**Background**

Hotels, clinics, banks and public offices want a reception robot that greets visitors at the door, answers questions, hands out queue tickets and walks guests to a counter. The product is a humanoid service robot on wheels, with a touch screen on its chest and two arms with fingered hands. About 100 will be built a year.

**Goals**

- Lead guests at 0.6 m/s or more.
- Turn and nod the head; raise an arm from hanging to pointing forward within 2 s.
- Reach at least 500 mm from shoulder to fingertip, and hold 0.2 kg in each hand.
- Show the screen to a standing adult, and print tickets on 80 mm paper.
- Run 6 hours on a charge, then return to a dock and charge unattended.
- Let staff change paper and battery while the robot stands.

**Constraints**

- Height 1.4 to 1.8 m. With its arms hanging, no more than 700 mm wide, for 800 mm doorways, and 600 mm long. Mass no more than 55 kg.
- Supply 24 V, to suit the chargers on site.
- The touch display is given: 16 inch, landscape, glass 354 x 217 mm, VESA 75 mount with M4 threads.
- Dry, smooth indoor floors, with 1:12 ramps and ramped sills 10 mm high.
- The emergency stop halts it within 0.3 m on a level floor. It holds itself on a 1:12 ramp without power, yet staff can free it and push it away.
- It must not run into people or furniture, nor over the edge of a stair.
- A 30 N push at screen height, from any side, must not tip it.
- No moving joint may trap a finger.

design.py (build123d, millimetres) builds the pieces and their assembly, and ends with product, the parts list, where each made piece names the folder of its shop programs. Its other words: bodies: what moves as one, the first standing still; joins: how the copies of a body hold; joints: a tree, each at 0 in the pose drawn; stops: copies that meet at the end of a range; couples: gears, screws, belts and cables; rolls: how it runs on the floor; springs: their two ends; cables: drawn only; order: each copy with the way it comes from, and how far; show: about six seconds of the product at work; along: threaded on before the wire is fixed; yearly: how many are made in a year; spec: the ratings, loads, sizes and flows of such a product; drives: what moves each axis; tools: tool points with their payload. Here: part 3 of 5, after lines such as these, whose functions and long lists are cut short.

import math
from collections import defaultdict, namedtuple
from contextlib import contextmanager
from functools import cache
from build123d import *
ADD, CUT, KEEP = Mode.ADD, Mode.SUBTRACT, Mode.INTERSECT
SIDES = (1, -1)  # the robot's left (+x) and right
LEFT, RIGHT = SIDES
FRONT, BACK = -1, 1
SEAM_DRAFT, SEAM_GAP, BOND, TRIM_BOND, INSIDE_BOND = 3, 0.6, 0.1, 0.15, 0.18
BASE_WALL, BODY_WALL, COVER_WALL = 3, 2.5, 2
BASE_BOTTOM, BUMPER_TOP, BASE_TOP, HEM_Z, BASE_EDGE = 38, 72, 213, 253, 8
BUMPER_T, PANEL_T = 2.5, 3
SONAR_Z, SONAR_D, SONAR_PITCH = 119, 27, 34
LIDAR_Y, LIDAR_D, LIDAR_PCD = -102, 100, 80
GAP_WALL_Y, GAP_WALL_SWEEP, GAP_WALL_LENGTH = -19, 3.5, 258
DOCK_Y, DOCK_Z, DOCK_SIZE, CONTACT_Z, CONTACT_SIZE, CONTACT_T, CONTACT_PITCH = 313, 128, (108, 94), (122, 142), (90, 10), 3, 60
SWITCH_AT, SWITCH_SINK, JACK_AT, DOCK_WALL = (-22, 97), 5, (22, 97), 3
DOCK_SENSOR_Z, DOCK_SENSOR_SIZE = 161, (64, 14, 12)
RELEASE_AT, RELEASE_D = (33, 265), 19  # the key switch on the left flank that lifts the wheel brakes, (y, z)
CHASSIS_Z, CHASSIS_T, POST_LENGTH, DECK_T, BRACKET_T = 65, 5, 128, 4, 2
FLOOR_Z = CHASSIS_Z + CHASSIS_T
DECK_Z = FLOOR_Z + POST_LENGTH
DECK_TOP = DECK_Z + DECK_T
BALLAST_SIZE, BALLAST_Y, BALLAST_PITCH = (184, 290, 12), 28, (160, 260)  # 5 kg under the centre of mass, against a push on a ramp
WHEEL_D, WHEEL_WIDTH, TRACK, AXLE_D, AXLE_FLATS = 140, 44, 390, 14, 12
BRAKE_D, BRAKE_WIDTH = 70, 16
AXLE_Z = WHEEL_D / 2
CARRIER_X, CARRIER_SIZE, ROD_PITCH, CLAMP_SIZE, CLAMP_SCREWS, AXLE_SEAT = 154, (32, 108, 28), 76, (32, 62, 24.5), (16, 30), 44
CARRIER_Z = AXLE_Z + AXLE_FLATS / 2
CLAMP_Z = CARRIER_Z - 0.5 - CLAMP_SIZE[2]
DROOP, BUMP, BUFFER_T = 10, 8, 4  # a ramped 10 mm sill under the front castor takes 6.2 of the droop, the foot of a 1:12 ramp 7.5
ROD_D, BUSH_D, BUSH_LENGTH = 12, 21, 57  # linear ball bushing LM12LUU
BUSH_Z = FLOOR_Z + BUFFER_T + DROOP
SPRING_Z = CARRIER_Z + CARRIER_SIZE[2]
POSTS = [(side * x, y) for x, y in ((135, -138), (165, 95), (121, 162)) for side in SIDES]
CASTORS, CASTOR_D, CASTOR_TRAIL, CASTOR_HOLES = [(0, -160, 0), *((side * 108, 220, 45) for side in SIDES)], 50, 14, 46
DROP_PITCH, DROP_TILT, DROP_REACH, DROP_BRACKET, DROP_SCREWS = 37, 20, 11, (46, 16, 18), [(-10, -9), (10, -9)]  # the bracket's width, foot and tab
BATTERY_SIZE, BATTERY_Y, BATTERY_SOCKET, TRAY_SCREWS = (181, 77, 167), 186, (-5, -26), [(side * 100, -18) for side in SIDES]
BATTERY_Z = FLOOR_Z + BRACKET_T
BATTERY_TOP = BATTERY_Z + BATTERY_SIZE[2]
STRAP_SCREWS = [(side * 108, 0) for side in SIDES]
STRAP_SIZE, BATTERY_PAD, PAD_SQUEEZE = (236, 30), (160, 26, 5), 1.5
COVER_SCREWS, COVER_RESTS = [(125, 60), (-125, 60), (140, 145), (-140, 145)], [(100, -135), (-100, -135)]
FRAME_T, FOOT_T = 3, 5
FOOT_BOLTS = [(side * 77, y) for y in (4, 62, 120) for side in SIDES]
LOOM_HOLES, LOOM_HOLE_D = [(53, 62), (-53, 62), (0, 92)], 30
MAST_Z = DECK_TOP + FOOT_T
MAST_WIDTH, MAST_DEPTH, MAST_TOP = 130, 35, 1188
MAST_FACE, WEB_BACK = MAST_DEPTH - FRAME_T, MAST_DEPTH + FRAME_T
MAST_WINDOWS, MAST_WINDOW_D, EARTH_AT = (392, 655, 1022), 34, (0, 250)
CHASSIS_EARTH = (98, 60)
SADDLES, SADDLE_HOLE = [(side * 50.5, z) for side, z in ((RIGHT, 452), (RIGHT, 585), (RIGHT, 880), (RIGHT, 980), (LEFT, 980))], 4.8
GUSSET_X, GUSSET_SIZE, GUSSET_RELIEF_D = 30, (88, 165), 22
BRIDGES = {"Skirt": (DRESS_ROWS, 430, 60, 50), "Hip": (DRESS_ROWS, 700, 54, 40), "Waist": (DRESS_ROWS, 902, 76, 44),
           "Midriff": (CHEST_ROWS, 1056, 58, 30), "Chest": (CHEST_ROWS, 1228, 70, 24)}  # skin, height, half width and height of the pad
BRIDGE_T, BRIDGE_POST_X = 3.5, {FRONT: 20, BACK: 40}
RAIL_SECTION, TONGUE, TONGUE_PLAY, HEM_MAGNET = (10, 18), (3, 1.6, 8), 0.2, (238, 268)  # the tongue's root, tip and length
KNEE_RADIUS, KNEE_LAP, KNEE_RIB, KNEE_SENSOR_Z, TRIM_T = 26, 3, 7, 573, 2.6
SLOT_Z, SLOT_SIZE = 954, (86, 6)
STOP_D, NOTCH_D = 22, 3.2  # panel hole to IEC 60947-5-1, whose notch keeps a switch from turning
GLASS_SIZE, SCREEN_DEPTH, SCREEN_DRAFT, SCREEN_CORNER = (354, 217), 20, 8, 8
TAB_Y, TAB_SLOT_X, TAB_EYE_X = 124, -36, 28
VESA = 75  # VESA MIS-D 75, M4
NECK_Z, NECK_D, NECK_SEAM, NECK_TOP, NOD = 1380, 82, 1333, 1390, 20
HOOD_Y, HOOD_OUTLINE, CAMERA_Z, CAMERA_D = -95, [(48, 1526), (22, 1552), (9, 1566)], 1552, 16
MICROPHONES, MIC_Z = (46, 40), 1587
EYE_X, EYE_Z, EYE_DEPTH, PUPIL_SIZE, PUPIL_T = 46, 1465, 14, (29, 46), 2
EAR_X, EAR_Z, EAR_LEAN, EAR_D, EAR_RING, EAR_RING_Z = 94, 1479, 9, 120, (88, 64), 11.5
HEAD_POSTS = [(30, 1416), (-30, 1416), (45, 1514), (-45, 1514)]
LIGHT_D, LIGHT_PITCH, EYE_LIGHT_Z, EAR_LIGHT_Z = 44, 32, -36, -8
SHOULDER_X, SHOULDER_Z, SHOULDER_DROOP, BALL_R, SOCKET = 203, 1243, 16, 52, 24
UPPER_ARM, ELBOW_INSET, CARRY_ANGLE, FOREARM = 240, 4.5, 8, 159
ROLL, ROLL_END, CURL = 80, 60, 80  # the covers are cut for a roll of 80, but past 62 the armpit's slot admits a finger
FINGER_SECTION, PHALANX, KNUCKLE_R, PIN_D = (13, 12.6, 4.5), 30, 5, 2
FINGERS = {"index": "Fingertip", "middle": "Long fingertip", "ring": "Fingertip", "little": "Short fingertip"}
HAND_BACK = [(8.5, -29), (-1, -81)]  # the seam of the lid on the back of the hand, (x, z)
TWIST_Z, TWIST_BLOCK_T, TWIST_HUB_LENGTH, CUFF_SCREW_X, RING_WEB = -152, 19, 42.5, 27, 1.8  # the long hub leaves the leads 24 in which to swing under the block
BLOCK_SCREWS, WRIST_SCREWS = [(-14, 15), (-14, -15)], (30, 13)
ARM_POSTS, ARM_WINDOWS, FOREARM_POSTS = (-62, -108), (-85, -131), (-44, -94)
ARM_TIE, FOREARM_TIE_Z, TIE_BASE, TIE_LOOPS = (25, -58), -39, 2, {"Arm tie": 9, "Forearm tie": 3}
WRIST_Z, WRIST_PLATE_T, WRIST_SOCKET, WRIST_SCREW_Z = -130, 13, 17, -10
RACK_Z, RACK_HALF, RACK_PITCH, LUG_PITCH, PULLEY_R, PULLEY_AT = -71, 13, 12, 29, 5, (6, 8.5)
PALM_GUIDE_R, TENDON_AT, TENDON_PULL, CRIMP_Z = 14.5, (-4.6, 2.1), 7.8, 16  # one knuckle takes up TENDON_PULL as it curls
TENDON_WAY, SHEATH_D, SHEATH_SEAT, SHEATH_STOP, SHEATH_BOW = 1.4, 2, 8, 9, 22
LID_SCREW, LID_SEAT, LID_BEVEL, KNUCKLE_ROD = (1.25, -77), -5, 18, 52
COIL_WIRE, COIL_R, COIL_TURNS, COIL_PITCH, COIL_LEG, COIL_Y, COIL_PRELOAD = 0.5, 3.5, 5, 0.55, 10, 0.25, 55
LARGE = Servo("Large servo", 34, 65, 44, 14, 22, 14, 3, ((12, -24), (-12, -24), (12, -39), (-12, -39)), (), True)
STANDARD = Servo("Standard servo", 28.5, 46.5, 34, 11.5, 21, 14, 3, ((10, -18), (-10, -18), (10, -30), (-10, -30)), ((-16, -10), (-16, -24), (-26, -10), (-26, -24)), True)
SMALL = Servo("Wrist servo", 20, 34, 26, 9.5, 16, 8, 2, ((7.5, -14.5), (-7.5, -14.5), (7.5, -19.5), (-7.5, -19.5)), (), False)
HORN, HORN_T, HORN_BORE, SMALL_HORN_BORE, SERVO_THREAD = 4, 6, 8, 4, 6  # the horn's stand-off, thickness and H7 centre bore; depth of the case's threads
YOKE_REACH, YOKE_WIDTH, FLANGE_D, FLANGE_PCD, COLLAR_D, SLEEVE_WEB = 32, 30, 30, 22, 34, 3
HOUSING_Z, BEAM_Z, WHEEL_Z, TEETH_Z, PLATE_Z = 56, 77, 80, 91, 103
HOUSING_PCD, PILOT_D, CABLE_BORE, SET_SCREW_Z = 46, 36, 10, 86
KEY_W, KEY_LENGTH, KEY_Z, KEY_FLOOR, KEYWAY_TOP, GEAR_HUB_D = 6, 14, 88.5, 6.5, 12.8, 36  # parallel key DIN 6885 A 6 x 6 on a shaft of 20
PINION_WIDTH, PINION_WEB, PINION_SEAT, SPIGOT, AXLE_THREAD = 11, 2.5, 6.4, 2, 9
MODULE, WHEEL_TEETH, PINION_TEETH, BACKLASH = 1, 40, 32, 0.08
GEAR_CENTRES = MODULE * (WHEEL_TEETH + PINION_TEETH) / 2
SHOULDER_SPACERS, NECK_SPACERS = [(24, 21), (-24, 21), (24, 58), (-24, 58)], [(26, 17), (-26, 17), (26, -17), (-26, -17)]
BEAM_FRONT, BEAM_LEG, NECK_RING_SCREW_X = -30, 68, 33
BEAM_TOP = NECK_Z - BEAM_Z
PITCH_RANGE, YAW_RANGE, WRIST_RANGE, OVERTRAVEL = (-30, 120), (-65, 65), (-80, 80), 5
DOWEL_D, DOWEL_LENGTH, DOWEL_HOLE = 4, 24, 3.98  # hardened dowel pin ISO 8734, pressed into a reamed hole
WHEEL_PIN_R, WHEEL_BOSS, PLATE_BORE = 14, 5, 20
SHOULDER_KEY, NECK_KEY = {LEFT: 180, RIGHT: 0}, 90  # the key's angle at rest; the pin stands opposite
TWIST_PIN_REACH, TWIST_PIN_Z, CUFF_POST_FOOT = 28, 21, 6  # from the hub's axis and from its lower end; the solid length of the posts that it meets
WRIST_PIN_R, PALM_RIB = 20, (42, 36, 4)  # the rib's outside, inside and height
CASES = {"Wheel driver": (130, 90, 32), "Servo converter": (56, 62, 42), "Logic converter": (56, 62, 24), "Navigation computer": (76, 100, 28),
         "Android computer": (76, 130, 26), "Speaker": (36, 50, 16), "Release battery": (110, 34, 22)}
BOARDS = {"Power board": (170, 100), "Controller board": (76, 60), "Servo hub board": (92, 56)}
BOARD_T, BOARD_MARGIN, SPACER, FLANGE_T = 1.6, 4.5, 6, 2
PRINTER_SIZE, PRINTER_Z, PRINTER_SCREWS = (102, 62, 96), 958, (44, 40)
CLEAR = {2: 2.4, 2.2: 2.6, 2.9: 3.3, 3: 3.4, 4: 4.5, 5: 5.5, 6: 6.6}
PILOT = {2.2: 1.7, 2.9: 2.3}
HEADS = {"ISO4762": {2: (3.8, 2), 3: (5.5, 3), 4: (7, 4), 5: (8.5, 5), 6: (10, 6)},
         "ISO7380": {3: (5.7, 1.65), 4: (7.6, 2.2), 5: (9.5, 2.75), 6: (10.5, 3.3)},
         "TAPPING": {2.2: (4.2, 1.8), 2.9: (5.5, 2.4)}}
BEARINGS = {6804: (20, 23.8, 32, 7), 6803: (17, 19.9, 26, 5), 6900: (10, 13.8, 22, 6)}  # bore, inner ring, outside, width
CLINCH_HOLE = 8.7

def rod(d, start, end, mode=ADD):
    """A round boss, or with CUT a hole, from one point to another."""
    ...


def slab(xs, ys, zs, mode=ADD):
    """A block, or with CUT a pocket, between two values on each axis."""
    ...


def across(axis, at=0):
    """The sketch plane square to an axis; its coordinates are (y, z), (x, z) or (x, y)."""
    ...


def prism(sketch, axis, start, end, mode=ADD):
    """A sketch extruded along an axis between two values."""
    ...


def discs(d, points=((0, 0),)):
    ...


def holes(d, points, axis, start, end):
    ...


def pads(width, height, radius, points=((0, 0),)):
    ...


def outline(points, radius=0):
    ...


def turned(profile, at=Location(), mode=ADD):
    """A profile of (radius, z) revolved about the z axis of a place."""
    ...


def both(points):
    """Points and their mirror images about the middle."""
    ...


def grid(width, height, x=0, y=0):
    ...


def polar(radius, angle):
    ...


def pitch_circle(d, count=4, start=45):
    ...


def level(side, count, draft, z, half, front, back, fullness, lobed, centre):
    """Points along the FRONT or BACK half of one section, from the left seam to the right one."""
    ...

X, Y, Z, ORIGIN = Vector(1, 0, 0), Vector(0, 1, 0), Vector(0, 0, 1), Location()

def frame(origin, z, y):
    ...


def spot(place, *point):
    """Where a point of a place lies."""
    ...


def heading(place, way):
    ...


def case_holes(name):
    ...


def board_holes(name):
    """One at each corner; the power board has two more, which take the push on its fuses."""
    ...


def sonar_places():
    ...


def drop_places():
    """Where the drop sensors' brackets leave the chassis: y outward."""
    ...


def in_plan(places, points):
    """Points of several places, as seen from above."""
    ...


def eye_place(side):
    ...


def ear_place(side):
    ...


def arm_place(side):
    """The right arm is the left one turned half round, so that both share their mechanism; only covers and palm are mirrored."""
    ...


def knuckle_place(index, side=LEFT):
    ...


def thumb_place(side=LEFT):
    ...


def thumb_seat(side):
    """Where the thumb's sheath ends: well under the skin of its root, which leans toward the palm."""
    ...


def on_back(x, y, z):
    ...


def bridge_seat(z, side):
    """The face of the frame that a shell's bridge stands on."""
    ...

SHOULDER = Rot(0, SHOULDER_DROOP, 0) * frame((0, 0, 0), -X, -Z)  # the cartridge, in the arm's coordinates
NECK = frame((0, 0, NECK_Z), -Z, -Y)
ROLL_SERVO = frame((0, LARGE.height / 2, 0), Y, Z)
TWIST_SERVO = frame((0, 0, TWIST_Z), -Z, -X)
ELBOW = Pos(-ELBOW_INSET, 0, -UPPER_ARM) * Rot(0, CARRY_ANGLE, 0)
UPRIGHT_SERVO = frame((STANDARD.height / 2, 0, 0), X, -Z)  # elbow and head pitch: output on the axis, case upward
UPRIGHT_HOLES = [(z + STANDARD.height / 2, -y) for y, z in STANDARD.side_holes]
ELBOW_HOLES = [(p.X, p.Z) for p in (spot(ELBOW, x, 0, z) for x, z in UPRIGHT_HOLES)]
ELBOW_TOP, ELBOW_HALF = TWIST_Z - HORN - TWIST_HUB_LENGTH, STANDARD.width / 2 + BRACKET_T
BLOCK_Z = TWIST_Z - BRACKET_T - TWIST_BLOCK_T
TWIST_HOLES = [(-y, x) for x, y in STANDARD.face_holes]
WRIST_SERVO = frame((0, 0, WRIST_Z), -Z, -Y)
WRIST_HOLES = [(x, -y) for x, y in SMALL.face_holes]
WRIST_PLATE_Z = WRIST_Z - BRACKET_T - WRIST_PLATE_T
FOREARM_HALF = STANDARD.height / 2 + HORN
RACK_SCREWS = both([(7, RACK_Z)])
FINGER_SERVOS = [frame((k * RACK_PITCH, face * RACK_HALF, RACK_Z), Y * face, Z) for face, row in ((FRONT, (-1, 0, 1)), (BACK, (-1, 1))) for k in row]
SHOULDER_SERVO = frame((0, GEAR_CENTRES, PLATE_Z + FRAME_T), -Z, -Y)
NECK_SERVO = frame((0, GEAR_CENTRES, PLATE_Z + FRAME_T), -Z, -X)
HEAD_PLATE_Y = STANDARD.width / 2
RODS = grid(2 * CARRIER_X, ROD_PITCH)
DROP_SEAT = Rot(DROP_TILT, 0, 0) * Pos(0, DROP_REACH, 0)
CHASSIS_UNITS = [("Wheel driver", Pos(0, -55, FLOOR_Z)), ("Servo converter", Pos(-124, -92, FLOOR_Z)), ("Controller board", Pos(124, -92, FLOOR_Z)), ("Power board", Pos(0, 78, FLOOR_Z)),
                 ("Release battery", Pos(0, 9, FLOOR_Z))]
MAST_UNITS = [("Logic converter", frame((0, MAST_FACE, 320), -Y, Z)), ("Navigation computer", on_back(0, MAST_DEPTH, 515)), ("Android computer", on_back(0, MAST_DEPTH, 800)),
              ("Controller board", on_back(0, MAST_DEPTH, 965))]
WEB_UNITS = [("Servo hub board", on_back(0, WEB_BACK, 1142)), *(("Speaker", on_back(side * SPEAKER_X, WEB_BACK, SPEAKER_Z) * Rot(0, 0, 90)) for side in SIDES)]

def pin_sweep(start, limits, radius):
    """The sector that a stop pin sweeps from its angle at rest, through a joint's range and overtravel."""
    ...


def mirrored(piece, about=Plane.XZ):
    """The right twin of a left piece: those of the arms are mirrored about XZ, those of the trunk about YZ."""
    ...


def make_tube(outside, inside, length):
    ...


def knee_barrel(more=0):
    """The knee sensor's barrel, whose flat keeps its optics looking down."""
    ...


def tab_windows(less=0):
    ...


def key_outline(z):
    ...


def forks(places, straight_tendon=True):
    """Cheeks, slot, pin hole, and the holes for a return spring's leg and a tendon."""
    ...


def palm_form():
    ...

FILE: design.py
def lid_room(gap=0):
    """What lies on the lid's side of its seam."""
    (x0, top), (x1, bottom) = HAND_BACK
    shift = gap * (x0 - x1) / (top - bottom)
    return outline([(x0 - shift, top - gap), (x1 + shift, bottom + gap), (40, bottom + gap - (40 - x1) * math.tan(math.radians(LID_BEVEL))), (40, top - gap)])


@cache
def open_palm():
    outside, inside, height = PALM_RIB
    with BuildSketch() as rib:  # its ends meet the wrist plate's stop pin
        Circle(outside / 2)
        Circle(inside / 2, mode=CUT)
        add(pin_sweep(180, WRIST_RANGE, WRIST_PIN_R), mode=CUT)
    with BuildPart() as part:
        add(palm_form(), clean=False)
        prism(rib.sketch, "z", 0, height)
        prism(lid_room(), "y", -50, 50, CUT)
        mouth = pads(6, 11, 2.95, [(LID_SCREW[0], LID_SCREW[1] - 2.5)])  # the lid's boss swings in on a slant
        loft([across("x", LID_SEAT) * pads(6, 6.4, 2.95, [LID_SCREW]).face(), across("x", LID_SEAT + 10) * mouth.face()], mode=CUT, clean=False)
        holes(CLEAR[2.2], [LID_SCREW], "x", -30, LID_SEAT)
        holes(4.6, [LID_SCREW], "x", -30, LID_SEAT - 3)
    return part.part


@cache
def make_hand_back():
    """The lid through which sheaths and tendons are laid: hooked in under the wrist, and screwed from the palm's side."""
    top = HAND_BACK[0][1]
    with BuildPart() as part:
        add(palm_form(), clean=False)
        prism(lid_room(SEAM_GAP / 2), "y", -50, 50, KEEP)
        prism(outline([(11, top - 5), (14, top - 5), (14.4, top - 1), (13.2, top - 1), (13.7, top + 2.5), (12, top + 2.5)]), "y", -3, 3)
        prism(discs(5.5, [LID_SCREW]), "x", LID_SEAT, 2)
        holes(PILOT[2.2], [LID_SCREW], "x", LID_SEAT, LID_SEAT + 7.5)
    return part.part


def make_palm(side):
    """The forks are not mirrored, so that both hands take the same phalanges and springs."""
    thumb = thumb_place(side)
    mouth, seat = spot(thumb, *TENDON_AT, 4), spot(thumb, *thumb_seat(side))
    run_out = (seat - mouth).normalized() * TENDON_WAY
    with BuildPart() as part:
        add(open_palm() if side == LEFT else mirrored(open_palm()), clean=False)
        forks([knuckle_place(k, side) for k in range(len(FINGERS))])
        forks([thumb], straight_tendon=False)
        rod(TENDON_WAY, mouth - run_out, seat + run_out, CUT)
        rod(4, seat, (-5, side * -14, -30), CUT)
        for k in range(len(FINGERS)):  # seats of the tendons' sheaths
            rod(SHEATH_D + 0.3, *(spot(knuckle_place(k, side), *TENDON_AT, z) for z in (SHEATH_STOP, SHEATH_STOP + SHEATH_SEAT)), CUT)
    return part.part


# ================================================================ boards
def make_board(name):
    with BuildPart() as part:
        prism(pads(*BOARDS[name], 3), "z", 0, BOARD_T)
        holes(3.2, board_holes(name), "z", 0, BOARD_T)
    return part.part


def make_light_board():
    with BuildPart() as part:
        prism(discs(LIGHT_D), "z", 0, BOARD_T)
        holes(2.7, both([(LIGHT_PITCH / 2, 0)]), "z", 0, BOARD_T)
    return part.part


# ================================================================ bought units
def case_threads(servo):
    """Tapped holes of a servo's case, each from its mouth to its floor."""
    faces = [((x, y, z), (x, y, z + way * SERVO_THREAD)) for x, y in servo.face_holes for z, way in ((0, -1), (-servo.height, 1))]
    return faces + [((way * servo.width / 2, y, z), (way * (servo.width / 2 - SERVO_THREAD), y, z)) for y, z in servo.side_holes for way in SIDES]


def horn_threads(servo):
    ends = [(HORN, -1), (-servo.height - HORN, 1)][:1 + servo.idler]
    return [((x, y, z), (x, y, z + way * HORN_T)) for x, y in pitch_circle(servo.horn_pcd) for z, way in ends]


def make_servo_case(servo):
    with BuildPart() as part:
        prism(pads(servo.width, servo.length, 3, [(0, servo.nose - servo.length / 2)]), "z", -servo.height, 0)
        holes(5.1, [(0, 0)], "z", -servo.height, 0)
        for z, way in [(0, -1), (-servo.height, 1)][:1 + servo.idler]:
            holes(servo.horn_d + 0.6, [(0, 0)], "z", z, z + way * (HORN_T - HORN + 0.1))
        for mouth, floor in case_threads(servo):
            rod(servo.thread, mouth, floor, CUT)
    return part.part


def make_servo_output(servo):
    with BuildPart() as part:
        prism(discs(5), "z", -servo.height, 0)
        for z, way in [(HORN, -1), (-servo.height - HORN, 1)][:1 + servo.idler]:
            prism(discs(servo.horn_d), "z", z, z + way * HORN_T)
        holes(SMALL_HORN_BORE if servo == SMALL else HORN_BORE, [(0, 0)], "z", HORN - SPIGOT - 0.5, HORN)
        for mouth, floor in horn_threads(servo):
            rod(servo.thread, mouth, floor, CUT)
    return part.part


def make_finger_servo_case():
    with BuildPart() as part:
        prism(pads(8, 23.5, 0.5), "z", -12, 5)
        prism(pads(8, LUG_PITCH + 5, 1), "z", 0, 1)
        holes(2.4, [(0, way * LUG_PITCH / 2) for way in SIDES], "z", 0, 1)
        holes(4.1, [(0, PULLEY_AT[0])], "z", -3, 5)
    return part.part


def make_finger_servo_pulley():
    z, rim = PULLEY_AT[1], PULLEY_R + 0.6
    with BuildPart() as part:
        turned([(0, -3), (2, -3), (2, z - 2), (rim, z - 2), (rim, z - 1), (PULLEY_R - 0.3, z - 1), (PULLEY_R - 0.3, z + 1), (rim, z + 1), (rim, z + 2), (0, z + 2)])
    return part.part


def make_hub_stator():
    """Axle, stator and brake magnet of a hub motor; the axle points to -x."""
    with BuildPart() as part:
        prism(discs(AXLE_D), "x", CARRIER_X - TRACK / 2 - 19, 16)
        for way in SIDES:
            slab((-100, -WHEEL_WIDTH / 2 - 2), (-10, 10), (way * AXLE_FLATS / 2, way * 10), CUT)
        prism(discs(98), "x", -16, 16)
        prism(discs(BRAKE_D - 8), "x", 16, 18 + BRAKE_WIDTH)
    return part.part


def make_hub_wheel():
    with BuildPart() as part:
        prism(discs(WHEEL_D), "x", -WHEEL_WIDTH / 2, WHEEL_WIDTH / 2)
        fillet(part.edges().filter_by(GeomType.CIRCLE), 10)
        prism(discs(BRAKE_D), "x", 0, WHEEL_WIDTH / 2 + BRAKE_WIDTH)
        holes(99, [(0, 0)], "x", -16.1, 16.1)
        holes(BRAKE_D - 7, [(0, 0)], "x", 0, 18.1 + BRAKE_WIDTH)
        holes(AXLE_D + 0.1, [(0, 0)], "x", -WHEEL_WIDTH, 0)
    return part.part


def make_castor_plate():
    with BuildPart() as part:
        prism(pads(CASTOR_HOLES + 14, CASTOR_HOLES + 14, 6), "z", CHASSIS_Z - 2, CHASSIS_Z)
        prism(discs(12), "z", CHASSIS_Z - 11, CHASSIS_Z)
        holes(CLEAR[5], grid(CASTOR_HOLES, CASTOR_HOLES), "z", 0, CHASSIS_Z)
    return part.part


def make_castor_fork():
    axle, crown = CASTOR_D / 2, CHASSIS_Z - 12
    with BuildPart() as part:
        prism(outline([(-12, crown + 1), (14, crown + 1), (CASTOR_TRAIL + 8, axle - 7), (CASTOR_TRAIL - 7, axle - 7)], 3), "x", -15, 15)
        slab((-12.2, 12.2), (-40, 40), (0, crown), CUT)
        prism(discs(42), "z", crown, CHASSIS_Z - 2.1)
        holes(12.1, [(0, 0)], "z", crown, CHASSIS_Z)
        prism(discs(6, [(CASTOR_TRAIL, axle)]), "x", -16, 16)
    return part.part


def make_castor_wheel():
    with BuildPart() as part:
        prism(discs(CASTOR_D, [(CASTOR_TRAIL, CASTOR_D / 2)]), "x", -12, 12)
        fillet(part.edges().filter_by(GeomType.CIRCLE), 4)
        holes(6.1, [(CASTOR_TRAIL, CASTOR_D / 2)], "x", -12, 12)
    return part.part


def make_battery():
    with BuildPart() as part:
        Box(*BATTERY_SIZE, align=(Align.CENTER, Align.CENTER, Align.MIN))
        fillet(part.edges().filter_by(Axis.Z), 4)
        fillet(part.edges().group_by(Axis.Z)[0], 2)
        prism(pads(22, 11, 3, [BATTERY_SOCKET]), "z", BATTERY_SIZE[2], BATTERY_SIZE[2] + 3)  # XT90 socket
    return part.part

def make_battery_pad():
    with BuildPart() as part:
        prism(pads(*BATTERY_PAD[:2], 2), "z", 0, BATTERY_PAD[2])
    return part.part


def make_case(name):
    width, height, depth = CASES[name]
    with BuildPart() as part:
        prism(pads(width + 20, height, 3), "z", 0, FLANGE_T)
        prism(pads(width, height - 1, 3), "z", 0, depth)
        holes(CLEAR[3], case_holes(name), "z", 0, FLANGE_T)
        if name == "Speaker":
            turned([(0, depth - 5), (5, depth - 5), (16, depth), (0, depth)], mode=CUT)
        else:  # cooling fins
            prism(pads(4, height - 16, 1, [(x, 0) for x in range(12 - width // 2, width // 2 - 8, 8)]), "z", depth - 4, depth, CUT)
    return part.part


def make_lidar():
    flush = BASE_TOP + 2 - DECK_TOP
    with BuildPart() as part:
        turned([(0, 0), (LIDAR_D / 2, 0), (LIDAR_D / 2, flush), (38, flush + 4), (36, HEM_Z - 4 - DECK_TOP), (0, HEM_Z - 4 - DECK_TOP)])
        holes(3, pitch_circle(LIDAR_PCD), "z", 0, 7)
    return part.part


def make_sonar():
    eyes = both([(SONAR_PITCH / 2, 0)])
    with BuildPart() as part:
        prism(discs(SONAR_D - 2 * BOND, eyes), "z", -10, -0.5)
        holes(SONAR_D - 5, eyes, "z", -2, 0)
        prism(pads(SONAR_PITCH + SONAR_D + 2, SONAR_D + 2, 8), "z", -17, -9)
    return part.part


def make_drop_sensor():
    with BuildPart() as part:
        prism(pads(DROP_PITCH + 8, 9, 3), "z", -FLANGE_T, 0)
        prism(pads(29, 13, 1), "z", -13, 0)
        holes(CLEAR[3], both([(DROP_PITCH / 2, 0)]), "z", -FLANGE_T, 0)
    return part.part


def make_knee_sensor():
    with BuildPart() as part:
        turned([(0, 0), (13.5, 0), (13.5, 1.2), (11, 3.4), (6, 5.2), (0, 5.8)], Pos(0, 0, TRIM_T + 0.2))
        prism(knee_barrel(), "z", -16, TRIM_T + 1)
    return part.part


def make_dock_sensor():
    width, height, depth = DOCK_SENSOR_SIZE
    with BuildPart() as part:
        prism(pads(width, height, 3), "z", -depth, 1.5)
        chamfer(part.edges().group_by(Axis.Z)[-1], 1)
    return part.part


def make_printer():
    width, height, depth = PRINTER_SIZE
    with BuildPart() as part:
        prism(pads(width, height, 4), "z", 3, depth - 4)
        prism(discs(10, grid(*PRINTER_SCREWS)), "z", 0, 3)
        prism(pads(SLOT_SIZE[0] + 4, 14, 2, [(0, SLOT_Z - PRINTER_Z)]), "z", 3, depth + 15)
        prism(pads(82, 2, 0.5, [(0, SLOT_Z - PRINTER_Z)]), "z", depth, depth + 15, CUT)
        holes(4, grid(*PRINTER_SCREWS), "z", 0, 8)
    return part.part


def make_display():
    with BuildPart() as part:
        prism(pads(*GLASS_SIZE, 2), "z", -9, 0)
        prism(pads(200, 120, 6), "z", BODY_WALL - SCREEN_DEPTH, -9)
        holes(4, grid(VESA, VESA), "z", -SCREEN_DEPTH, -10)
    return part.part


def make_sensor_bar():
    with BuildPart() as part:
        prism(pads(110, 15, 2, [(-10, TAB_Y)]), "z", -11, -PANEL_T)
        prism(tab_windows(0.5), "z", -PANEL_T, -0.3)
    return part.part


def make_camera():
    with BuildPart() as part:
        turned([(0, -30), (CAMERA_D / 2, -30), (CAMERA_D / 2, 0.5), (6, 0.5), (4, -0.5), (0, -0.5)])
        prism(pads(22, 22, 2), "z", -35, -30)
    return part.part


def make_microphones():
    with BuildPart() as part:
        prism(discs(72), "z", -3, 0)
        prism(discs(6, grid(*MICROPHONES)), "z", 0, 3)
        holes(CLEAR[2.9], [(0, 0)], "z", -3, 0)
    return part.part


def switch_lug(d):
    prism(pads(NOTCH_D - 0.3, 5, 1.4, [(0, d / 2 - 0.7)]), "z", -2, 0.5)


def make_stop_button():
    with BuildPart() as part:
        turned([(0, -26), (STOP_D / 2, -26), (STOP_D / 2, 0.1), (14.5, 0.1), (14.5, 6), (9, 6), (9, 12), (19, 12), (19, 17), (13, 21), (0, 22)])
        switch_lug(STOP_D)
    return part.part


def make_release_switch():
    r = RELEASE_D / 2
    with BuildPart() as part:
        turned([(0, -30), (r, -30), (r, 0.1), (r + 2.5, 0.1), (r + 2.5, 1), (r, 2), (r - 2, 2), (r - 2, 1.2), (0, 1.2)])
        prism(pads(1.6, 8, 0.5), "z", -10, 2, CUT)
        switch_lug(RELEASE_D)
    return part.part


def make_switch():
    with BuildPart() as part:
        for width, height, start, end in ((7.8, 4.8, -17.1, -11), (19, 12.7, -11, 0), (21, 15, 0, 2)):
            slab((-width / 2, width / 2), (-height / 2, height / 2), (start, end))
        prism(outline([(-8.3, 2), (8.3, 2), (8.3, 3.1), (-8.3, 5.1)]), "y", -5, 5)
    return part.part


def make_jack():
    with BuildPart() as part:
        turned([(0, -13), (3.25, -13), (3.25, -8), (4, -8), (4, 0), (5, 0), (5, 2), (2.8, 2), (2.8, -7), (0, -7)])
    return part.part


# ================================================================ standard parts
def make_screw(standard, d, length):
    across_head, height = HEADS[standard][d]
    r, tip = across_head / 2, (0.4 * d, 0.8 * d) if standard == "TAPPING" else (0.12 * d, 0.12 * d)
    crown = {"ISO4762": [(r, 0.9 * height), (r - 0.08 * d, height)], "ISO7380": [(r, 0.15 * height), (0.9 * r, 0.4 * height), (0.45 * r, height)],
             "TAPPING": [(r, 0.58 * height), (0.66 * r, height)]}[standard]
    with BuildPart() as part:
        turned([(0, -length), (d / 2 - tip[0], -length), (d / 2, tip[1] - length), (d / 2, 0), (r, 0), *crown, (0, height)])
        with BuildSketch(Plane.XY.offset(height)):
            RegularPolygon((0.46 if standard == "ISO4762" else 0.36) * d, 6)
        extrude(amount=-0.55 * height, mode=CUT)
    return part.part


def make_pin(d, start, end, edge=None):
    with BuildPart() as part:
        prism(discs(d), "z", start, end)
        chamfer(part.edges().filter_by(GeomType.CIRCLE), edge or d / 10)
    return part.part


def make_key():
    with BuildPart() as part:
        prism(key_outline(0), "x", 0, KEY_W)
    return part.part


def make_bearing_ring(number, outer):
    bore, split, outside, width = BEARINGS[number]
    return make_tube(outside, split + 0.1, width) if outer else make_tube(split, bore, width)


def make_nut(flats, d, height):
    with BuildPart() as part:
        with BuildSketch():
            RegularPolygon(flats / 2, 6, major_radius=False)
        extrude(amount=height)
        holes(d, [(0, 0)], "z", 0, height)
    return part.part


def make_grommet(hole, grip):
    r = hole / 2
    with BuildPart() as part:
        turned([(r - 1, -grip), (r + 0.04, -grip), (r + 0.04, 0), (r + 1.5, 0), (r + 1.5, 1), (r - 0.3, 1), (r - 1, 0.3)])
    return part.part


def make_cable_saddle():
    with BuildPart() as part:
        prism(pads(24, 24, 4, [(0, 12)]), "y", -3, 3)
        prism(pads(21, 21, 2.5, [(0, 12)]), "y", -3, 3, CUT)
        prism(discs(SADDLE_HOLE + 0.08), "z", -FRAME_T - 2, 0)
    return part.part


def make_cable_tie(name):
    d = TIE_LOOPS[name]
    with BuildPart() as part:
        prism(discs(d + 2, [(0, TIE_BASE + d / 2)]), "y", -1.8, 1.8)
        prism(discs(8), "z", 0, TIE_BASE - 0.2)
        prism(discs(SADDLE_HOLE + 0.08), "z", -BRACKET_T - 2, 0)
        holes(d, [(0, TIE_BASE + d / 2)], "y", -4, 4)
    return part.part


def make_clinch_nut():
    with BuildPart() as part:
        turned([(3, -0.9), (CLINCH_HOLE / 2, -0.9), (CLINCH_HOLE / 2, 0), (5.5, 0), (5.5, 4), (3, 4)])
    return part.part


def make_insert():
    with BuildPart() as part:
        turned([(2, 0), (2.5, 0), (2.5, -6), (2, -6)])
    return part.part


# ================================================================ assembly: every copy's place and body, in the order of fitting
PLACES, BODIES = defaultdict(list), defaultdict(list, trunk=[])
ORDER, JOINS, JOINTS, DRIVES, COUPLES, STOPS, SPRINGS, TOOLS, CABLES = ([] for _ in range(9))
BENCHES, MAGNETS = [ORDER], defaultdict(list)


class Station(namedtuple("Station", "body place")):
    """A body, and the coordinates in which pieces are fitted to it."""

    def at(self, place):
        return Station(self.body, self.place * place)

    def on(self, body):
        return Station(body, self.place)

    def point(self, *point):
        return [round(v, 4) for v in spot(self.place, *point)]

    def way(self, way):
        return [round(v, 6) for v in heading(self.place, Vector(way))]

    def copy(self, piece, place=ORIGIN):
        PLACES[piece].append(self.place * place)
        BODIES[self.body].append(f"{piece}-{len(PLACES[piece])}")
        return BODIES[self.body][-1]

    def step(self, names, *moves):
        """One step of the order; the moves lead from the fitted place outward."""
        route = {"path": [self.way(move) for move in moves]} if len(moves) > 1 else {"from": self.way(moves[0].normalized()), "travel": moves[0].length}
        BENCHES[-1].append({"put": names, **route})
        return names

    def put(self, piece, place, *moves, **joins):
        return self.put_all(piece, [place], *moves, **joins)[0]

    def put_all(self, piece, places, *moves, **joins):
        names = self.step([self.copy(piece, place) for place in places], *moves)
        JOINS.extend([name, other, kind] for name in names for kind, other in joins.items())
        return names

    def screws(self, screw, points, axis, level, sign):
        """Screws whose heads bear at a level of an axis and face along it, with that sign."""
        way = {"x": X, "y": Y, "z": Z}[axis] * sign
        places = [Plane(across(axis, level).from_local_coords(point), z_dir=way).location for point in points]
        return self.put_all(screw, places, way * (float(screw.rpartition("x")[2]) + 2))

    @contextmanager
    def group(self, name, *moves):
        """What is built on the bench and then fitted as one."""
        BENCHES.append([])
        yield
        steps = BENCHES.pop()
        BENCHES[-1].append({"group": name, "steps": steps})
        self.step(["@" + name], *moves)

    def joint(self, name, body, axis, limits=None, kind="hinge"):
        JOINTS.append({"name": name, "type": kind, "on": self.body, "moves": body, "at": self.point(0, 0, 0), "axis": self.way(axis), **({"range": list(limits)} if limits else {})})
        return self.on(body)

    def servo(self, servo, place, turning, *moves, phase=0):
        return self.step([self.copy(servo.name + " case", place), self.on(turning.body).copy(servo.name + " output", place * Rot(0, 0, phase))], *moves)

    def bearing(self, number, z, turning, move, seat, join="press"):
        outer, inner = self.step([self.copy(f"Bearing {number} outer", Pos(0, 0, z)), self.on(turning.body).copy(f"Bearing {number} inner", Pos(0, 0, z))], move)
        JOINS.append([outer, seat, join])
        return inner


def drive(joint, motor, rated, peak, speed, brake=False):
    DRIVES.append({"joint": joint, "by": motor, "rated": rated, "peak": peak, "speed": speed, "brake": brake})


def spread(points, z):
    return [Pos(x, y, z) for x, y in points]


TRUNK = Station("trunk", ORIGIN)
HAND = {LEFT: "left", RIGHT: "right"}
FACE = {FRONT: "front", BACK: "back"}


def fit_units(units):
    for name, place in units:
        unit = TRUNK.at(place)
        if name in CASES:
            unit.put(name, ORIGIN, Z * 60)
            unit.screws("Button screw M3x6", case_holes(name), "z", FLANGE_T, 1)
        else:
            unit.put_all("Board spacer", spread(board_holes(name), 0), Z * 20)
            unit.put(name, Pos(0, 0, SPACER), Z * 60)
            unit.screws("Button screw M3x12", board_holes(name), "z", SPACER + BOARD_T, 1)


def fit_wheel(side):
    hand, well = HAND[side], TRUNK.at(Rot(0, 0, 90 - 90 * side) * Pos(CARRIER_X, 0, 0))
    rods, hub = [(0, way * ROD_PITCH / 2) for way in SIDES], Pos(TRACK / 2 - CARRIER_X, 0, AXLE_Z)
    slide = well.joint(f"{hand} suspension", f"{hand} wheel carrier", Z, (-DROOP, BUMP), "slide")  # it droops where a sill or ramp lifts a castor
    wheel = slide.at(hub).joint(f"{hand} wheel", f"{hand} wheel", X * side)
    buffers = well.put_all("Droop buffer", spread(rods, FLOOR_Z), Z * 20, glue="Chassis-1")
    with well.group(f"{hand} carrier", Z * 120):
        carrier = slide.put("Wheel carrier", Pos(0, 0, CARRIER_Z), Z * 30)
        slide.put_all("Slide bush", spread(rods, BUSH_Z), Z * -70, glue=carrier)  # retaining compound in H7 seats: a press fit would pinch the balls
    springs = well.put_all("Wheel spring", spread(rods, SPRING_Z), Z * 60)
    sleeves = well.put_all("Bump spring", spread(rods, BUSH_Z + BUSH_LENGTH), Z * 70)  # they bear from the ride height up, and keep the tall body from swaying
    well.put_all("Guide rod", spread(rods, FLOOR_Z), Z * 140)
    well.screws("Button screw M6x16", rods, "z", CHASSIS_Z, -1)  # tightened with the rods standing in the bushes, which line them up
    motor = slide.step([slide.copy("Hub stator", hub), wheel.copy("Hub wheel")], Z * -90)
    clamp = slide.put("Axle clamp", Pos(0, 0, CLAMP_Z), Z * -60)
    slide.screws("Cap screw M5x35", grid(*CLAMP_SCREWS), "z", CLAMP_Z, -1)
    for names, z in ((springs, SPRING_Z), (sleeves, BUSH_Z + BUSH_LENGTH)):
        SPRINGS.extend({"copy": name, "from": [slide.body, well.point(*at, z)], "to": [well.body, well.point(*at, DECK_Z)]} for name, at in zip(names, rods))
    STOPS.extend({"joint": f"{hand} suspension", "at": end, "between": pair} for end, pair in ((-DROOP, [carrier, buffers[0]]), (BUMP, [clamp, "Chassis-1"])))
    drive(f"{hand} wheel", motor, 4, 10, 575, brake=True)


def fit_base():
    TRUNK.put("Chassis", Pos(0, 0, CHASSIS_Z), Z * 20)
    for name, (x, y, turn) in zip(("front", "left", "right"), CASTORS):
        seat = TRUNK.at(Pos(x, y, 0))
        swivel = seat.joint(f"{name} castor swivel", f"{name} castor fork", Z)
        roller = swivel.at(Pos(0, CASTOR_TRAIL, CASTOR_D / 2)).joint(f"{name} castor", f"{name} castor wheel", X)
        seat.step([seat.copy("Castor plate", Rot(0, 0, turn)), swivel.copy("Castor fork"), seat.on(roller.body).copy("Castor wheel")], Z * -30)
        for at in grid(CASTOR_HOLES, CASTOR_HOLES):  # the fork is swung out of the driver's way
            for piece, z in (("Washer M5", CHASSIS_Z - 2), ("Button screw M5x8", CHASSIS_Z - 3)):  # the tips end flush under the battery
                seat.at(Rot(0, 0, turn)).put(piece, frame((*at, z), -Z, Y), Z * -9, Vector(*at))
    under = CHASSIS_Z - BALLAST_SIZE[2]
    TRUNK.put("Ballast plate", Pos(0, BALLAST_Y, under), Z * -30)
    TRUNK.screws("Button screw M6x16", grid(*BALLAST_PITCH, 0, BALLAST_Y), "z", under, -1)
    for edge in map(TRUNK.at, drop_places()):
        edge.put("Drop bracket", ORIGIN, Z * 20)
        edge.screws("Button screw M3x6", DROP_SCREWS, "z", BRACKET_T, 1)
        edge.at(DROP_SEAT).put("Drop sensor", ORIGIN, Z * -30)
        edge.at(DROP_SEAT).screws("Button screw M3x6", both([(DROP_PITCH / 2, 0)]), "z", -FLANGE_T, -1)
    for side in SIDES:
        fit_wheel(side)
    fit_units(CHASSIS_UNITS)
    TRUNK.screws("Button screw M5x8", [CHASSIS_EARTH], "z", FLOOR_Z, 1)
    TRUNK.put("Battery tray", Pos(0, BATTERY_Y, FLOOR_Z), Z * 30)
    TRUNK.screws("Button screw M5x8", in_plan([Pos(0, BATTERY_Y)], TRAY_SCREWS), "z", BATTERY_Z, 1)
    TRUNK.put_all("Deck post", spread(POSTS, FLOOR_Z), Z * 140)
    TRUNK.screws("Button screw M6x16", POSTS, "z", CHASSIS_Z, -1)
    with TRUNK.group("deck", Z * 40):
        deck = TRUNK.put("Deck", Pos(0, 0, DECK_Z), Z * 20)
        TRUNK.put_all("Clinch nut", [place * Rot(180, 0, 0) for place in spread(FOOT_BOLTS, DECK_Z)], Z * -10, press=deck)
        TRUNK.put("Lidar", Pos(0, LIDAR_Y, DECK_TOP), Z * 20)
        TRUNK.screws("Cap screw M3x8", [(x, y + LIDAR_Y) for x, y in pitch_circle(LIDAR_PCD)], "z", DECK_Z, -1)
        TRUNK.put_all("Cover rest", spread(COVER_RESTS, DECK_TOP), Z * 20, glue=deck)
    TRUNK.screws("Button screw M6x16", POSTS + RODS, "z", DECK_TOP, 1)
    TRUNK.put_all("Cover spacer", spread(COVER_SCREWS, DECK_TOP), Z * 20)
    with TRUNK.group("base cover", Z * 220):
        cover = TRUNK.put("Base cover", ORIGIN, Z * 20)
        for place in sonar_places():
            TRUNK.at(place).put("Sonar", ORIGIN, Z * -30, glue=cover)
        TRUNK.put("Bumper", ORIGIN, Z * 180, glue=cover)
        with TRUNK.group("dock block", Y * 40):
            block = TRUNK.put("Dock block", ORIGIN, Y * 20, glue=cover)
            TRUNK.put_all("Dock contact", [on_back(0, DOCK_Y, z) for z in CONTACT_Z], Y * 20)
            TRUNK.screws("Button screw M3x6", [p for z in CONTACT_Z for p in both([(CONTACT_PITCH / 2, z)])], "y", DOCK_Y - DOCK_WALL, -1)
            TRUNK.put("Switch", on_back(SWITCH_AT[0], DOCK_Y - SWITCH_SINK, SWITCH_AT[1]), Y * 25, snap=block)
            TRUNK.put("Dock sensor", on_back(0, DOCK_Y, DOCK_SENSOR_Z), Y * 25, glue=block)
            TRUNK.put("Jack", on_back(JACK_AT[0], DOCK_Y, JACK_AT[1]), Y * 25)
            TRUNK.put("Jack nut", on_back(JACK_AT[0], DOCK_Y - DOCK_WALL - 2, JACK_AT[1]), Y * -25)
        for side in SIDES:
            TRUNK.put("Gap wall", Pos(side * SEAM_GAP / 2, GAP_WALL_Y, BASE_TOP) * Rot(0, 0, 90 - side * (90 - GAP_WALL_SWEEP)), Z * 50, glue=cover)
    TRUNK.screws("Button screw M4x16", COVER_SCREWS, "z", BASE_TOP, 1)


def fit_battery():
    """With the back of the dress off, it is unplugged and lifted out of its well; the robot stays upright."""
    well = TRUNK.at(Pos(0, BATTERY_Y, 0))
    well.put("Battery", Pos(0, 0, BATTERY_Z), Z * 160, Y * 200)
    with well.group("padded strap", Z * 50):
        well.put("Battery pad", Pos(0, 0, BATTERY_TOP - PAD_SQUEEZE), Z * -50, glue=well.put("Battery strap", Pos(0, 0, DECK_TOP), Z * 20))
    well.screws("Button screw M5x8", STRAP_SCREWS, "z", DECK_TOP + BRACKET_T, 1)


def fit_frame():
    with TRUNK.group("trunk frame", Z * 60):  # MIG welded in a jig
        foot = TRUNK.put("Mast foot", Pos(0, 0, DECK_TOP), Z * 20)
        mast = TRUNK.put("Mast", ORIGIN, Z * 20, weld=foot)
        JOINS.extend([gusset, foot, "weld"] for gusset in TRUNK.put_all("Gusset", spread(both([(GUSSET_X, MAST_DEPTH)]), MAST_Z), Y * 120, weld=mast))
        web = TRUNK.put("Shoulder web", ORIGIN, Y * 20, weld=mast)
        TRUNK.put("Shoulder beam", ORIGIN, Y * -60, weld=web)
    TRUNK.put_all("Cap screw M6x14", spread(FOOT_BOLTS, MAST_Z), Z * 80)
    TRUNK.put_all("Loom grommet", spread(LOOM_HOLES, MAST_Z), Z * 12, press=foot)
    TRUNK.put_all("Mast grommet", [on_back(0, MAST_DEPTH, z) for z in MAST_WINDOWS], Y * 10, press=mast)
    TRUNK.put_all("Cable saddle", [on_back(x, MAST_DEPTH, z) for x, z in SADDLES], Y * 10, press=mast)
    TRUNK.put("Printer", frame((0, MAST_FACE, PRINTER_Z), -Y, Z), Y * -50)
    TRUNK.screws("Button screw M4x10", grid(*PRINTER_SCREWS, 0, PRINTER_Z), "y", MAST_DEPTH, 1)
    fit_units(MAST_UNITS + WEB_UNITS)
    TRUNK.screws("Button screw M5x8", [EARTH_AT], "y", MAST_DEPTH, 1)


def fit_cartridge(name, fixed, body, axis, limits, servo, front):
    """Housing, bearings, hollow shaft, gear pair and servo. The gear's set screw faces the front, so many degrees from x."""
    kind, place, spacers = ("Shoulder", SHOULDER_SERVO, SHOULDER_SPACERS) if servo == LARGE else ("Neck", NECK_SERVO, NECK_SPACERS)
    turning = fixed.joint(name, body, axis, limits)
    pinion = fixed.at(Pos(0, GEAR_CENTRES, 0)).joint(name + " pinion", name + " pinion", axis).at(Rot(0, 0, 180 / PINION_TEETH))
    keyed, out = turning.at(Rot(0, 0, front)), Vector(*polar(120, front))
    with fixed.group(name + " cartridge", Z * -50):
        housing = fixed.put("Bearing housing", Pos(0, 0, HOUSING_Z), Z * 20)
        with fixed.group(name + " shaft", Z * -45):  # a forked plate under the collar presses the outer ring home, so no force goes through the balls
            shaft = keyed.put("Joint shaft", Pos(0, 0, YOKE_REACH + BRACKET_T), Z * -20)
            first = fixed.bearing(6804, HOUSING_Z, turning, Z * 45, housing)
        second = fixed.bearing(6804, WHEEL_Z - BEARINGS[6804][3], turning, Z * 10, housing)  # a flat sleeve presses both its rings at once
        JOINS.extend([ring, shaft, "press"] for ring in (first, second))
        keyed.put("Key", Pos(KEY_FLOOR, 0, KEY_Z), X * 20, press=shaft)
    fixed.screws("Cap screw M3x8", pitch_circle(HOUSING_PCD), "z", BEAM_Z - 4, -1)
    with keyed.group(name + " wheel", Z * 19, X * 120):
        wheel = keyed.put("Gear wheel", Pos(0, 0, WHEEL_Z), Z * 20)
        keyed.put("Stop pin", Pos(-WHEEL_PIN_R, 0, PLATE_Z + FRAME_T - DOWEL_LENGTH), Z * 25, press=wheel)
    keyed.screws("Set screw M5x6", [(0, SET_SCREW_Z)], "x", KEY_FLOOR + KEY_W + 6, 1)
    lie = Pos(0, 0, FRAME_T) * Rot(0, 180, 0) if front == SHOULDER_KEY[RIGHT] else ORIGIN  # the right shoulder's plate is turned over
    with fixed.group(name + " servo", Z * (19 + WHEEL_BOSS), out):
        fixed.put(kind + " servo plate", Pos(0, 0, PLATE_Z) * lie, Z * 20)
        fixed.put_all("Servo spacer", spread(spacers, WHEEL_Z), Z * -20)
        fixed.screws("Cap screw M4x10", spacers, "z", PLATE_Z + FRAME_T, 1)
        motor = fixed.servo(servo, place, pinion, Z * 20, phase=-180 / PINION_TEETH)
        fixed.at(place).screws("Cap screw M3x8", servo.face_holes, "z", FRAME_T, 1)
        driver = pinion.put("Pinion", Pos(0, 0, TEETH_Z), Z * -20)
        pinion.screws("Button screw M3x8", pitch_circle(servo.horn_pcd), "z", TEETH_Z + PINION_WIDTH - PINION_WEB, -1)
        with fixed.group(name + " axle", Z * -20):  # the bearing is pressed on here, and comes away with the axle, which bares the pinion's screws
            axle = fixed.put("Pinion axle", Pos(0, GEAR_CENTRES, WHEEL_Z), Z * -20)
            pair = [station.copy(f"Bearing 6900 {ring}", Pos(0, 0, TEETH_Z)) for station, ring in ((pinion, "outer"), (pinion.on(fixed.body), "inner"))]
            JOINS.append([fixed.step(pair, Z * 10)[1], axle, "press"])
    fixed.screws("Button screw M6x10", [(0, GEAR_CENTRES)], "z", BEAM_Z, -1)  # its play sets the backlash; the servo follows, and is then screwed down
    fixed.screws("Cap screw M4x10", spacers, "z", BEAM_Z, -1)
    COUPLES.append({"follows": name + " pinion", "drive": name, "ratio": -WHEEL_TEETH / PINION_TEETH, "between": [driver, wheel]})
    return turning, shaft, motor


def fit_yoke(station, piece, travel):
    yoke = station.put(piece, ORIGIN, Z * -travel)
    station.screws("Cap screw M3x8", pitch_circle(FLANGE_PCD), "z", YOKE_REACH, -1)
    station.put("Yoke grommet", frame((0, 0, YOKE_REACH), -Z, Y), Z * -10, press=yoke)


def grip_horns(station, servo):
    for way in SIDES:
        station.screws("Button screw M3x6", pitch_circle(servo.horn_pcd), "x", way * (servo.height / 2 + HORN + BRACKET_T), way)


def fit_knuckle(parent, name, piece, holder=None, way=1):
    """A phalanx with its spring and, if it has one of its own, the pin that is pressed into its holder's fork."""
    child = parent.joint(name, name, Y, (0, CURL))
    spring = parent.put("Finger spring", ORIGIN, Z * -20)
    bone = child.put(piece, ORIGIN, Z * -20)
    SPRINGS.append({"copy": spring, "from": [parent.body, parent.point(COIL_R, COIL_Y, COIL_LEG)], "to": [child.body, child.point(COIL_R, COIL_Y + COIL_TURNS * COIL_PITCH, -COIL_LEG)]})
    if holder:
        parent.put("Knuckle pin", frame((0, -6, 0), Y, Z), Y * way * 20, press=holder)
    return child, bone


def fit_hand(side, hand):
    palm = hand.put(f"Palm {HAND[side]}", ORIGIN, Z * -20)
    fit_knuckle(hand.at(thumb_place(side)), f"{HAND[side]} thumb knuckle", "Fingertip", palm, -side)
    for k, (finger, tip) in enumerate(FINGERS.items()):
        root = hand.at(knuckle_place(k, side))
        with root.group(f"{HAND[side]} {finger} finger", Z * -20):
            first, bone = fit_knuckle(root, f"{HAND[side]} {finger} knuckle", "Phalanx")
            fit_knuckle(first.at(Pos(0, 0, -PHALANX)), f"{HAND[side]} {finger} tip", tip, bone, side)
    middle = hand.at(knuckle_place((len(FINGERS) - 1) / 2, side))
    middle.put("Knuckle rod", frame((0, -side * KNUCKLE_ROD / 2, 0), Y * side, Z), Y * side * 70, press=palm)  # its knurl enters last
    hand.put(f"Hand back {HAND[side]}", ORIGIN, Z * -3.5, X * 30)
    BENCHES[-1][-1]["turn"] = {"at": hand.point(15, 0, HAND_BACK[0][1]), "axis": hand.way(-Y), "angle": 12}
    hand.screws("Tapping screw 2.2x9.5", [(side * LID_SCREW[0], LID_SCREW[1])], "x", LID_SEAT - 3, -1)


def finger_order(side):
    """The finger that each servo of the rack pulls."""
    return ("thumb", "index", "middle", "ring", "little") if side == LEFT else ("little", "ring", "middle", "thumb", "index")


def fit_forearm(side, forearm):
    name = HAND[side]
    wrist = forearm.joint(f"{name} wrist", f"{name} hand", Z * side, WRIST_RANGE)
    frames = [forearm.put(f"Forearm frame {half}", ORIGIN, Z * -20) for half in ("outer", "inner")]
    forearm.put("Forearm tie", frame((-FOREARM_HALF - BRACKET_T, 0, FOREARM_TIE_Z), -X, Z), X * -10, press=frames[1])
    drive(f"{name} wrist", forearm.servo(SMALL, WRIST_SERVO, wrist, Z * 6, Y * 50), 0.33, 1, 90)
    with forearm.group(f"{name} wrist bearing", Z * -20):
        plate = forearm.put("Wrist plate", Pos(0, 0, WRIST_PLATE_Z), Z * -20)
        forearm.put("Stop pin", Pos(-WRIST_PIN_R, 0, 1 - FOREARM), Z * -20, press=plate)
        rings = [forearm.bearing(6803, WRIST_PLATE_Z + k * BEARINGS[6803][3], wrist, Z * -15, plate, "glue") for k in (1, 0)]  # centred and set like those of the arm's twist
        hub = wrist.put("Wrist hub", Pos(0, 0, -FOREARM - WRIST_SOCKET), Z * -20)  # pressed in on the bench, with the inner rings backed
        JOINS.extend([hub, ring, "press"] for ring in rings)
    forearm.screws("Cap screw M2x20", WRIST_HOLES, "z", WRIST_PLATE_Z, -1)
    forearm.screws("Cap screw M3x8", grid(*WRIST_SCREWS), "z", WRIST_Z, 1)
    wrist.put_all("Cap screw M2x8", [place * Rot(180, 0, 0) for place in spread(pitch_circle(SMALL.horn_pcd), WRIST_Z - HORN - 3)], Z * -50)
    with forearm.group(f"{name} finger servos", Y * -60):
        forearm.put("Servo rack", ORIGIN, Y * 20)
        for finger, place in zip(finger_order(side), FINGER_SERVOS):
            seat, knuckles = forearm.at(place), ["knuckle"] if finger == "thumb" else ["knuckle", "tip"]
            turn = round(math.degrees(len(knuckles) * TENDON_PULL / PULLEY_R))
            pulley = seat.at(Pos(0, PULLEY_AT[0], 0)).joint(f"{name} {finger}", f"{name} {finger} pulley", Z, (0, turn))
            drive(f"{name} {finger}", seat.step([seat.copy("Finger servo case"), pulley.copy("Finger servo pulley")], Z * 20), 0.15, 0.25, 180)
            seat.screws("Tapping screw 2.2x6.5", [(0, way * LUG_PITCH / 2) for way in SIDES], "z", 1, 1)
            COUPLES.extend({"follows": f"{name} {finger} {knuckle}", "drive": f"{name} {finger}", "ratio": CURL / turn, "cable": True} for knuckle in knuckles)
    for way in SIDES:
        forearm.screws("Tapping screw 2.2x6.5", RACK_SCREWS, "x", way * (FOREARM_HALF + BRACKET_T), way)
    hand = wrist.at(Pos(0, 0, -FOREARM))
    with hand.group(f"{name} hand", Z * -25):
        fit_hand(side, hand)
    hand.screws("Cap screw M3x12", [(0, WRIST_SCREW_Z)], "x", -18, -1)
    TOOLS.append({"on": f"Palm {name}-1", "at": hand.point(-20, 0, -70), "payload_kg": 0.2})

def fit_arm(side):
    name, shoulder = HAND[side], TRUNK.at(arm_place(side))
    yoke, shaft, motor = fit_cartridge(f"{name} shoulder pitch", shoulder.at(SHOULDER), f"{name} shoulder", Z * side, PITCH_RANGE, LARGE, SHOULDER_KEY[side])
    drive(f"{name} shoulder pitch", motor, 7, 12, 60)
    yoke.put("Shroud", ORIGIN, Z * -40, glue=shaft)
    fit_yoke(yoke, "Shoulder yoke", 50)
    upper = shoulder.on(yoke.body).joint(f"{name} shoulder roll", f"{name} upper arm", -Y, (0, ROLL_END))
    twist = upper.joint(f"{name} arm twist", f"{name} elbow link", Z * side, (-60, 60))
    elbow = twist.at(ELBOW)
    forearm = elbow.joint(f"{name} elbow", f"{name} forearm", X * -side, (0, 90))
    with upper.group(f"{name} arm", X * 80):
        frames = {face: upper.put(f"Arm frame {FACE[face]}", ORIGIN, Z * 20) for face in (FRONT, BACK)}
        upper.put("Arm tie", frame((ARM_TIE[0], -side * LARGE.height / 2, ARM_TIE[1]), Y * side, Z), Y * side * 10, press=frames[-side])
        drive(f"{name} arm twist", upper.servo(STANDARD, TWIST_SERVO, twist, Z * 6, X * 60), 2, 4, 90)
        with upper.group(f"{name} twist bearing", Z * -20):
            block = upper.put("Twist block", Pos(0, 0, BLOCK_Z), Z * -20)
            # The hub's spigot centres the block on the servo's axis. The outer rings slide in slow retaining compound, which sets once the hub
            # is screwed to the horn: the servo is neither pushed nor pulled, and the block takes the forearm's thrust both ways.
            rings = [upper.bearing(6804, BLOCK_Z + k * BEARINGS[6804][3], twist, Z * -20, block, "glue") for k in (1, 0)]
            pinned = twist.at(Pos(0, 0, ELBOW_TOP) * Rot(0, 0, 90 - 90 * side))
            with pinned.group(f"{name} twist hub", Z * -25):  # pressed in to its shoulder on the bench, with the inner rings backed
                hub = pinned.put("Twist hub", ORIGIN, Z * -20)
                pinned.put("Stop pin", frame((0, -TWIST_PIN_REACH, TWIST_PIN_Z), Y, Z), Y * -20, press=hub)
            JOINS.extend([hub, ring, "press"] for ring in rings)
        upper.screws("Button screw M3x25", TWIST_HOLES, "z", BLOCK_Z, -1)
        upper.screws("Cap screw M3x8", BLOCK_SCREWS, "z", TWIST_Z, 1)
        drive(f"{name} shoulder roll", upper.servo(LARGE, ROLL_SERVO, yoke, Z * 40, phase=SHOULDER_DROOP), 6, 10, 60)
        for way in SIDES:
            upper.screws("Button screw M3x6", LARGE.face_holes, "y", way * (LARGE.height / 2 + BRACKET_T), way)
        upper.put(f"Cuff {name}", ORIGIN, Z * -40)
        upper.screws("Button screw M3x12", both([(CUFF_SCREW_X, 0)]), "z", BLOCK_Z - CUFF_POST_FOOT, -1)
        twist.put("Elbow ring", ORIGIN, Z * -20)
        twist.put("Elbow bracket", ORIGIN, Z * -20)
        twist.screws("Cap screw M3x50", pitch_circle(STANDARD.horn_pcd), "z", ELBOW_TOP - BRACKET_T, -1)
        drive(f"{name} elbow", twist.servo(STANDARD, ELBOW * UPRIGHT_SERVO, forearm, Z * -40), 2, 4, 90)
        twist.screws("Button screw M3x6", ELBOW_HOLES, "y", -side * ELBOW_HALF, -side)
        twist.screws("Button screw M3x6", ELBOW_HOLES[2:], "y", side * ELBOW_HALF, side)
        elbow.put(f"Elbow cap {name}", ORIGIN, Z * -60)
        twist.screws("Button screw M3x8", ELBOW_HOLES[:2], "y", side * (ELBOW_HALF + COVER_WALL), side)
        with forearm.group(f"{name} forearm", Z * -50):
            fit_forearm(side, forearm)
        grip_horns(forearm, STANDARD)
        dip = ((10, -3.6), (6, -0.9), (40, 0))  # the cheeks go in under the cap's neck
        covers = [forearm.put(f"Forearm cover {FACE[face]} {name}", ORIGIN, *(Vector(0, side * face * y, z) for y, z in dip)) for face in (FRONT, BACK)]
        forearm.put("Crook pad", Rot(0, 0, 90 - 90 * side), Y * side * -50, glue=covers[0])
        forearm.put_all("Tapping screw 2.9x13", [frame((0, side * (2 + COVER_WALL), z), Y * side, Z) for z in FOREARM_POSTS], Y * side * 50)
    grip_horns(yoke, LARGE)
    for face in (FRONT, BACK):
        upper.put(f"Arm cover {FACE[face]} {name}", ORIGIN, Vector(0, side * face * 90, 12 * (face == BACK)))
    upper.put_all("Tapping screw 2.9x13", [frame((0, side * (LARGE.height / 2 + BRACKET_T + COVER_WALL), z), Y * side, Z) for z in ARM_POSTS], Y * side * 40)


def fit_light(station, z):
    station.put("Light board", Pos(0, 0, z - BOARD_T), Z * -20)
    station.screws("Tapping screw 2.2x6.5", both([(LIGHT_PITCH / 2, 0)]), "z", z - BOARD_T, -1)


def fit_head():
    yoke, shaft, motor = fit_cartridge("head yaw", TRUNK.at(NECK), "neck", -Z, YAW_RANGE, STANDARD, NECK_KEY)
    drive("head yaw", motor, 1.5, 4, 60)
    neck = TRUNK.on(yoke.body)
    TRUNK.put("Neck ring", Pos(0, 0, BEAM_TOP), Z * 60)
    TRUNK.put_all("Button screw M3x6", spread(both([(NECK_RING_SCREW_X, 0)]), BEAM_TOP + 3), Z * 50)
    neck.put("Neck sleeve", ORIGIN, Z * 30)
    fit_yoke(yoke, "Neck yoke", 60)
    head = TRUNK.on(neck.at(Pos(0, 0, NECK_Z)).joint("head pitch", "head", X, (-NOD, NOD)).body)
    with head.group("head frame", Z * 50):
        head.put("Head plate", Pos(0, HEAD_PLATE_Y, 0), Y * 20)
        drive("head pitch", head.servo(STANDARD, Pos(0, 0, NECK_Z) * UPRIGHT_SERVO, neck, Y * -20), 2, 4, 45)
        head.screws("Cap screw M3x8", [(x, NECK_Z + z) for x, z in UPRIGHT_HOLES], "y", HEAD_PLATE_Y + FRAME_T, 1)
    grip_horns(yoke, STANDARD)
    with head.group("face", Y * -160):
        face = head.put("Face", ORIGIN, Y * -20)
        head.put("Mouth", ORIGIN, Y * -30, glue=face)
        for side in SIDES:
            eye = head.at(eye_place(side))
            with eye.group(f"{HAND[side]} eye", Z * 40):
                eye.put("Pupil", Pos(0, 0, -EYE_DEPTH), Z * 20, glue=eye.put(f"Eye {HAND[side]}", ORIGIN, Z * 20, glue=face))
                fit_light(eye, EYE_LIGHT_Z)
        with head.group("crown", Z * 60):
            crown = head.put("Crown", ORIGIN, Z * 20, glue=face)
            head.put("Camera", frame((0, HOOD_Y, CAMERA_Z), -Y, Z), Y * 40, glue=crown)
            head.put("Microphones", Pos(0, 0, MIC_Z), Z * -50)
            head.screws("Tapping screw 2.9x9.5", [(0, 0)], "z", MIC_Z - 3, -1)
        for side in SIDES:
            ear = head.at(ear_place(side))
            with ear.group(f"{HAND[side]} ear", Z * 30):
                ear.put("Ear ring", Pos(0, 0, EAR_RING_Z), Z * 20, glue=ear.put("Ear", ORIGIN, Z * 20, glue=face))
                fit_light(ear, EAR_LIGHT_Z)
    head.put("Head back", ORIGIN, Y * 120)
    head.put_all("Tapping screw 2.9x13", [on_back(x, HEAD_PLATE_Y + FRAME_T + COVER_WALL, z) for x, z in HEAD_POSTS], Y * 100)


def fit_bridge(name, side, shells):
    """Bonds a bridge into its shells with gap-filling methacrylate, on a jig that has the mast's holes and holds the shells by outside and seam."""
    z = BRIDGES[name][1]
    bridge = TRUNK.put(f"{name} bridge {FACE[side]}", ORIGIN, Y * side * -200)
    JOINS.extend([bridge, shell, "glue"] for shell in shells)
    if side == FRONT:
        TRUNK.put_all("Insert", [on_back(way * BRIDGE_POST_X[side], bridge_seat(z, side), z) for way in SIDES], Y * 10, press=bridge)


def fit_rails(name, side, shell):
    for hand in SIDES:
        rail = TRUNK.put(f"{name} rail {FACE[side]} {HAND[hand]}", ORIGIN, Y * side * -40, glue=shell)
        if name == "Skirt":
            magnet = TRUNK.put("Magnet", frame((hand * HEM_MAGNET[0], 0, HEM_MAGNET[1]), Y * side, Z), Y * side * -20, glue=rail)
            MAGNETS["hem", hand].append(magnet)


def screw_bridges(names, side):
    places = [on_back(way * BRIDGE_POST_X[side], bridge_seat(z, BACK) + 4 * (side == BACK), z) for z in (BRIDGES[name][1] for name in names) for way in SIDES]
    TRUNK.put_all("Button screw M4x10" if side == FRONT else "Cap screw M3x8", places, Y * (20 if side == FRONT else 140))
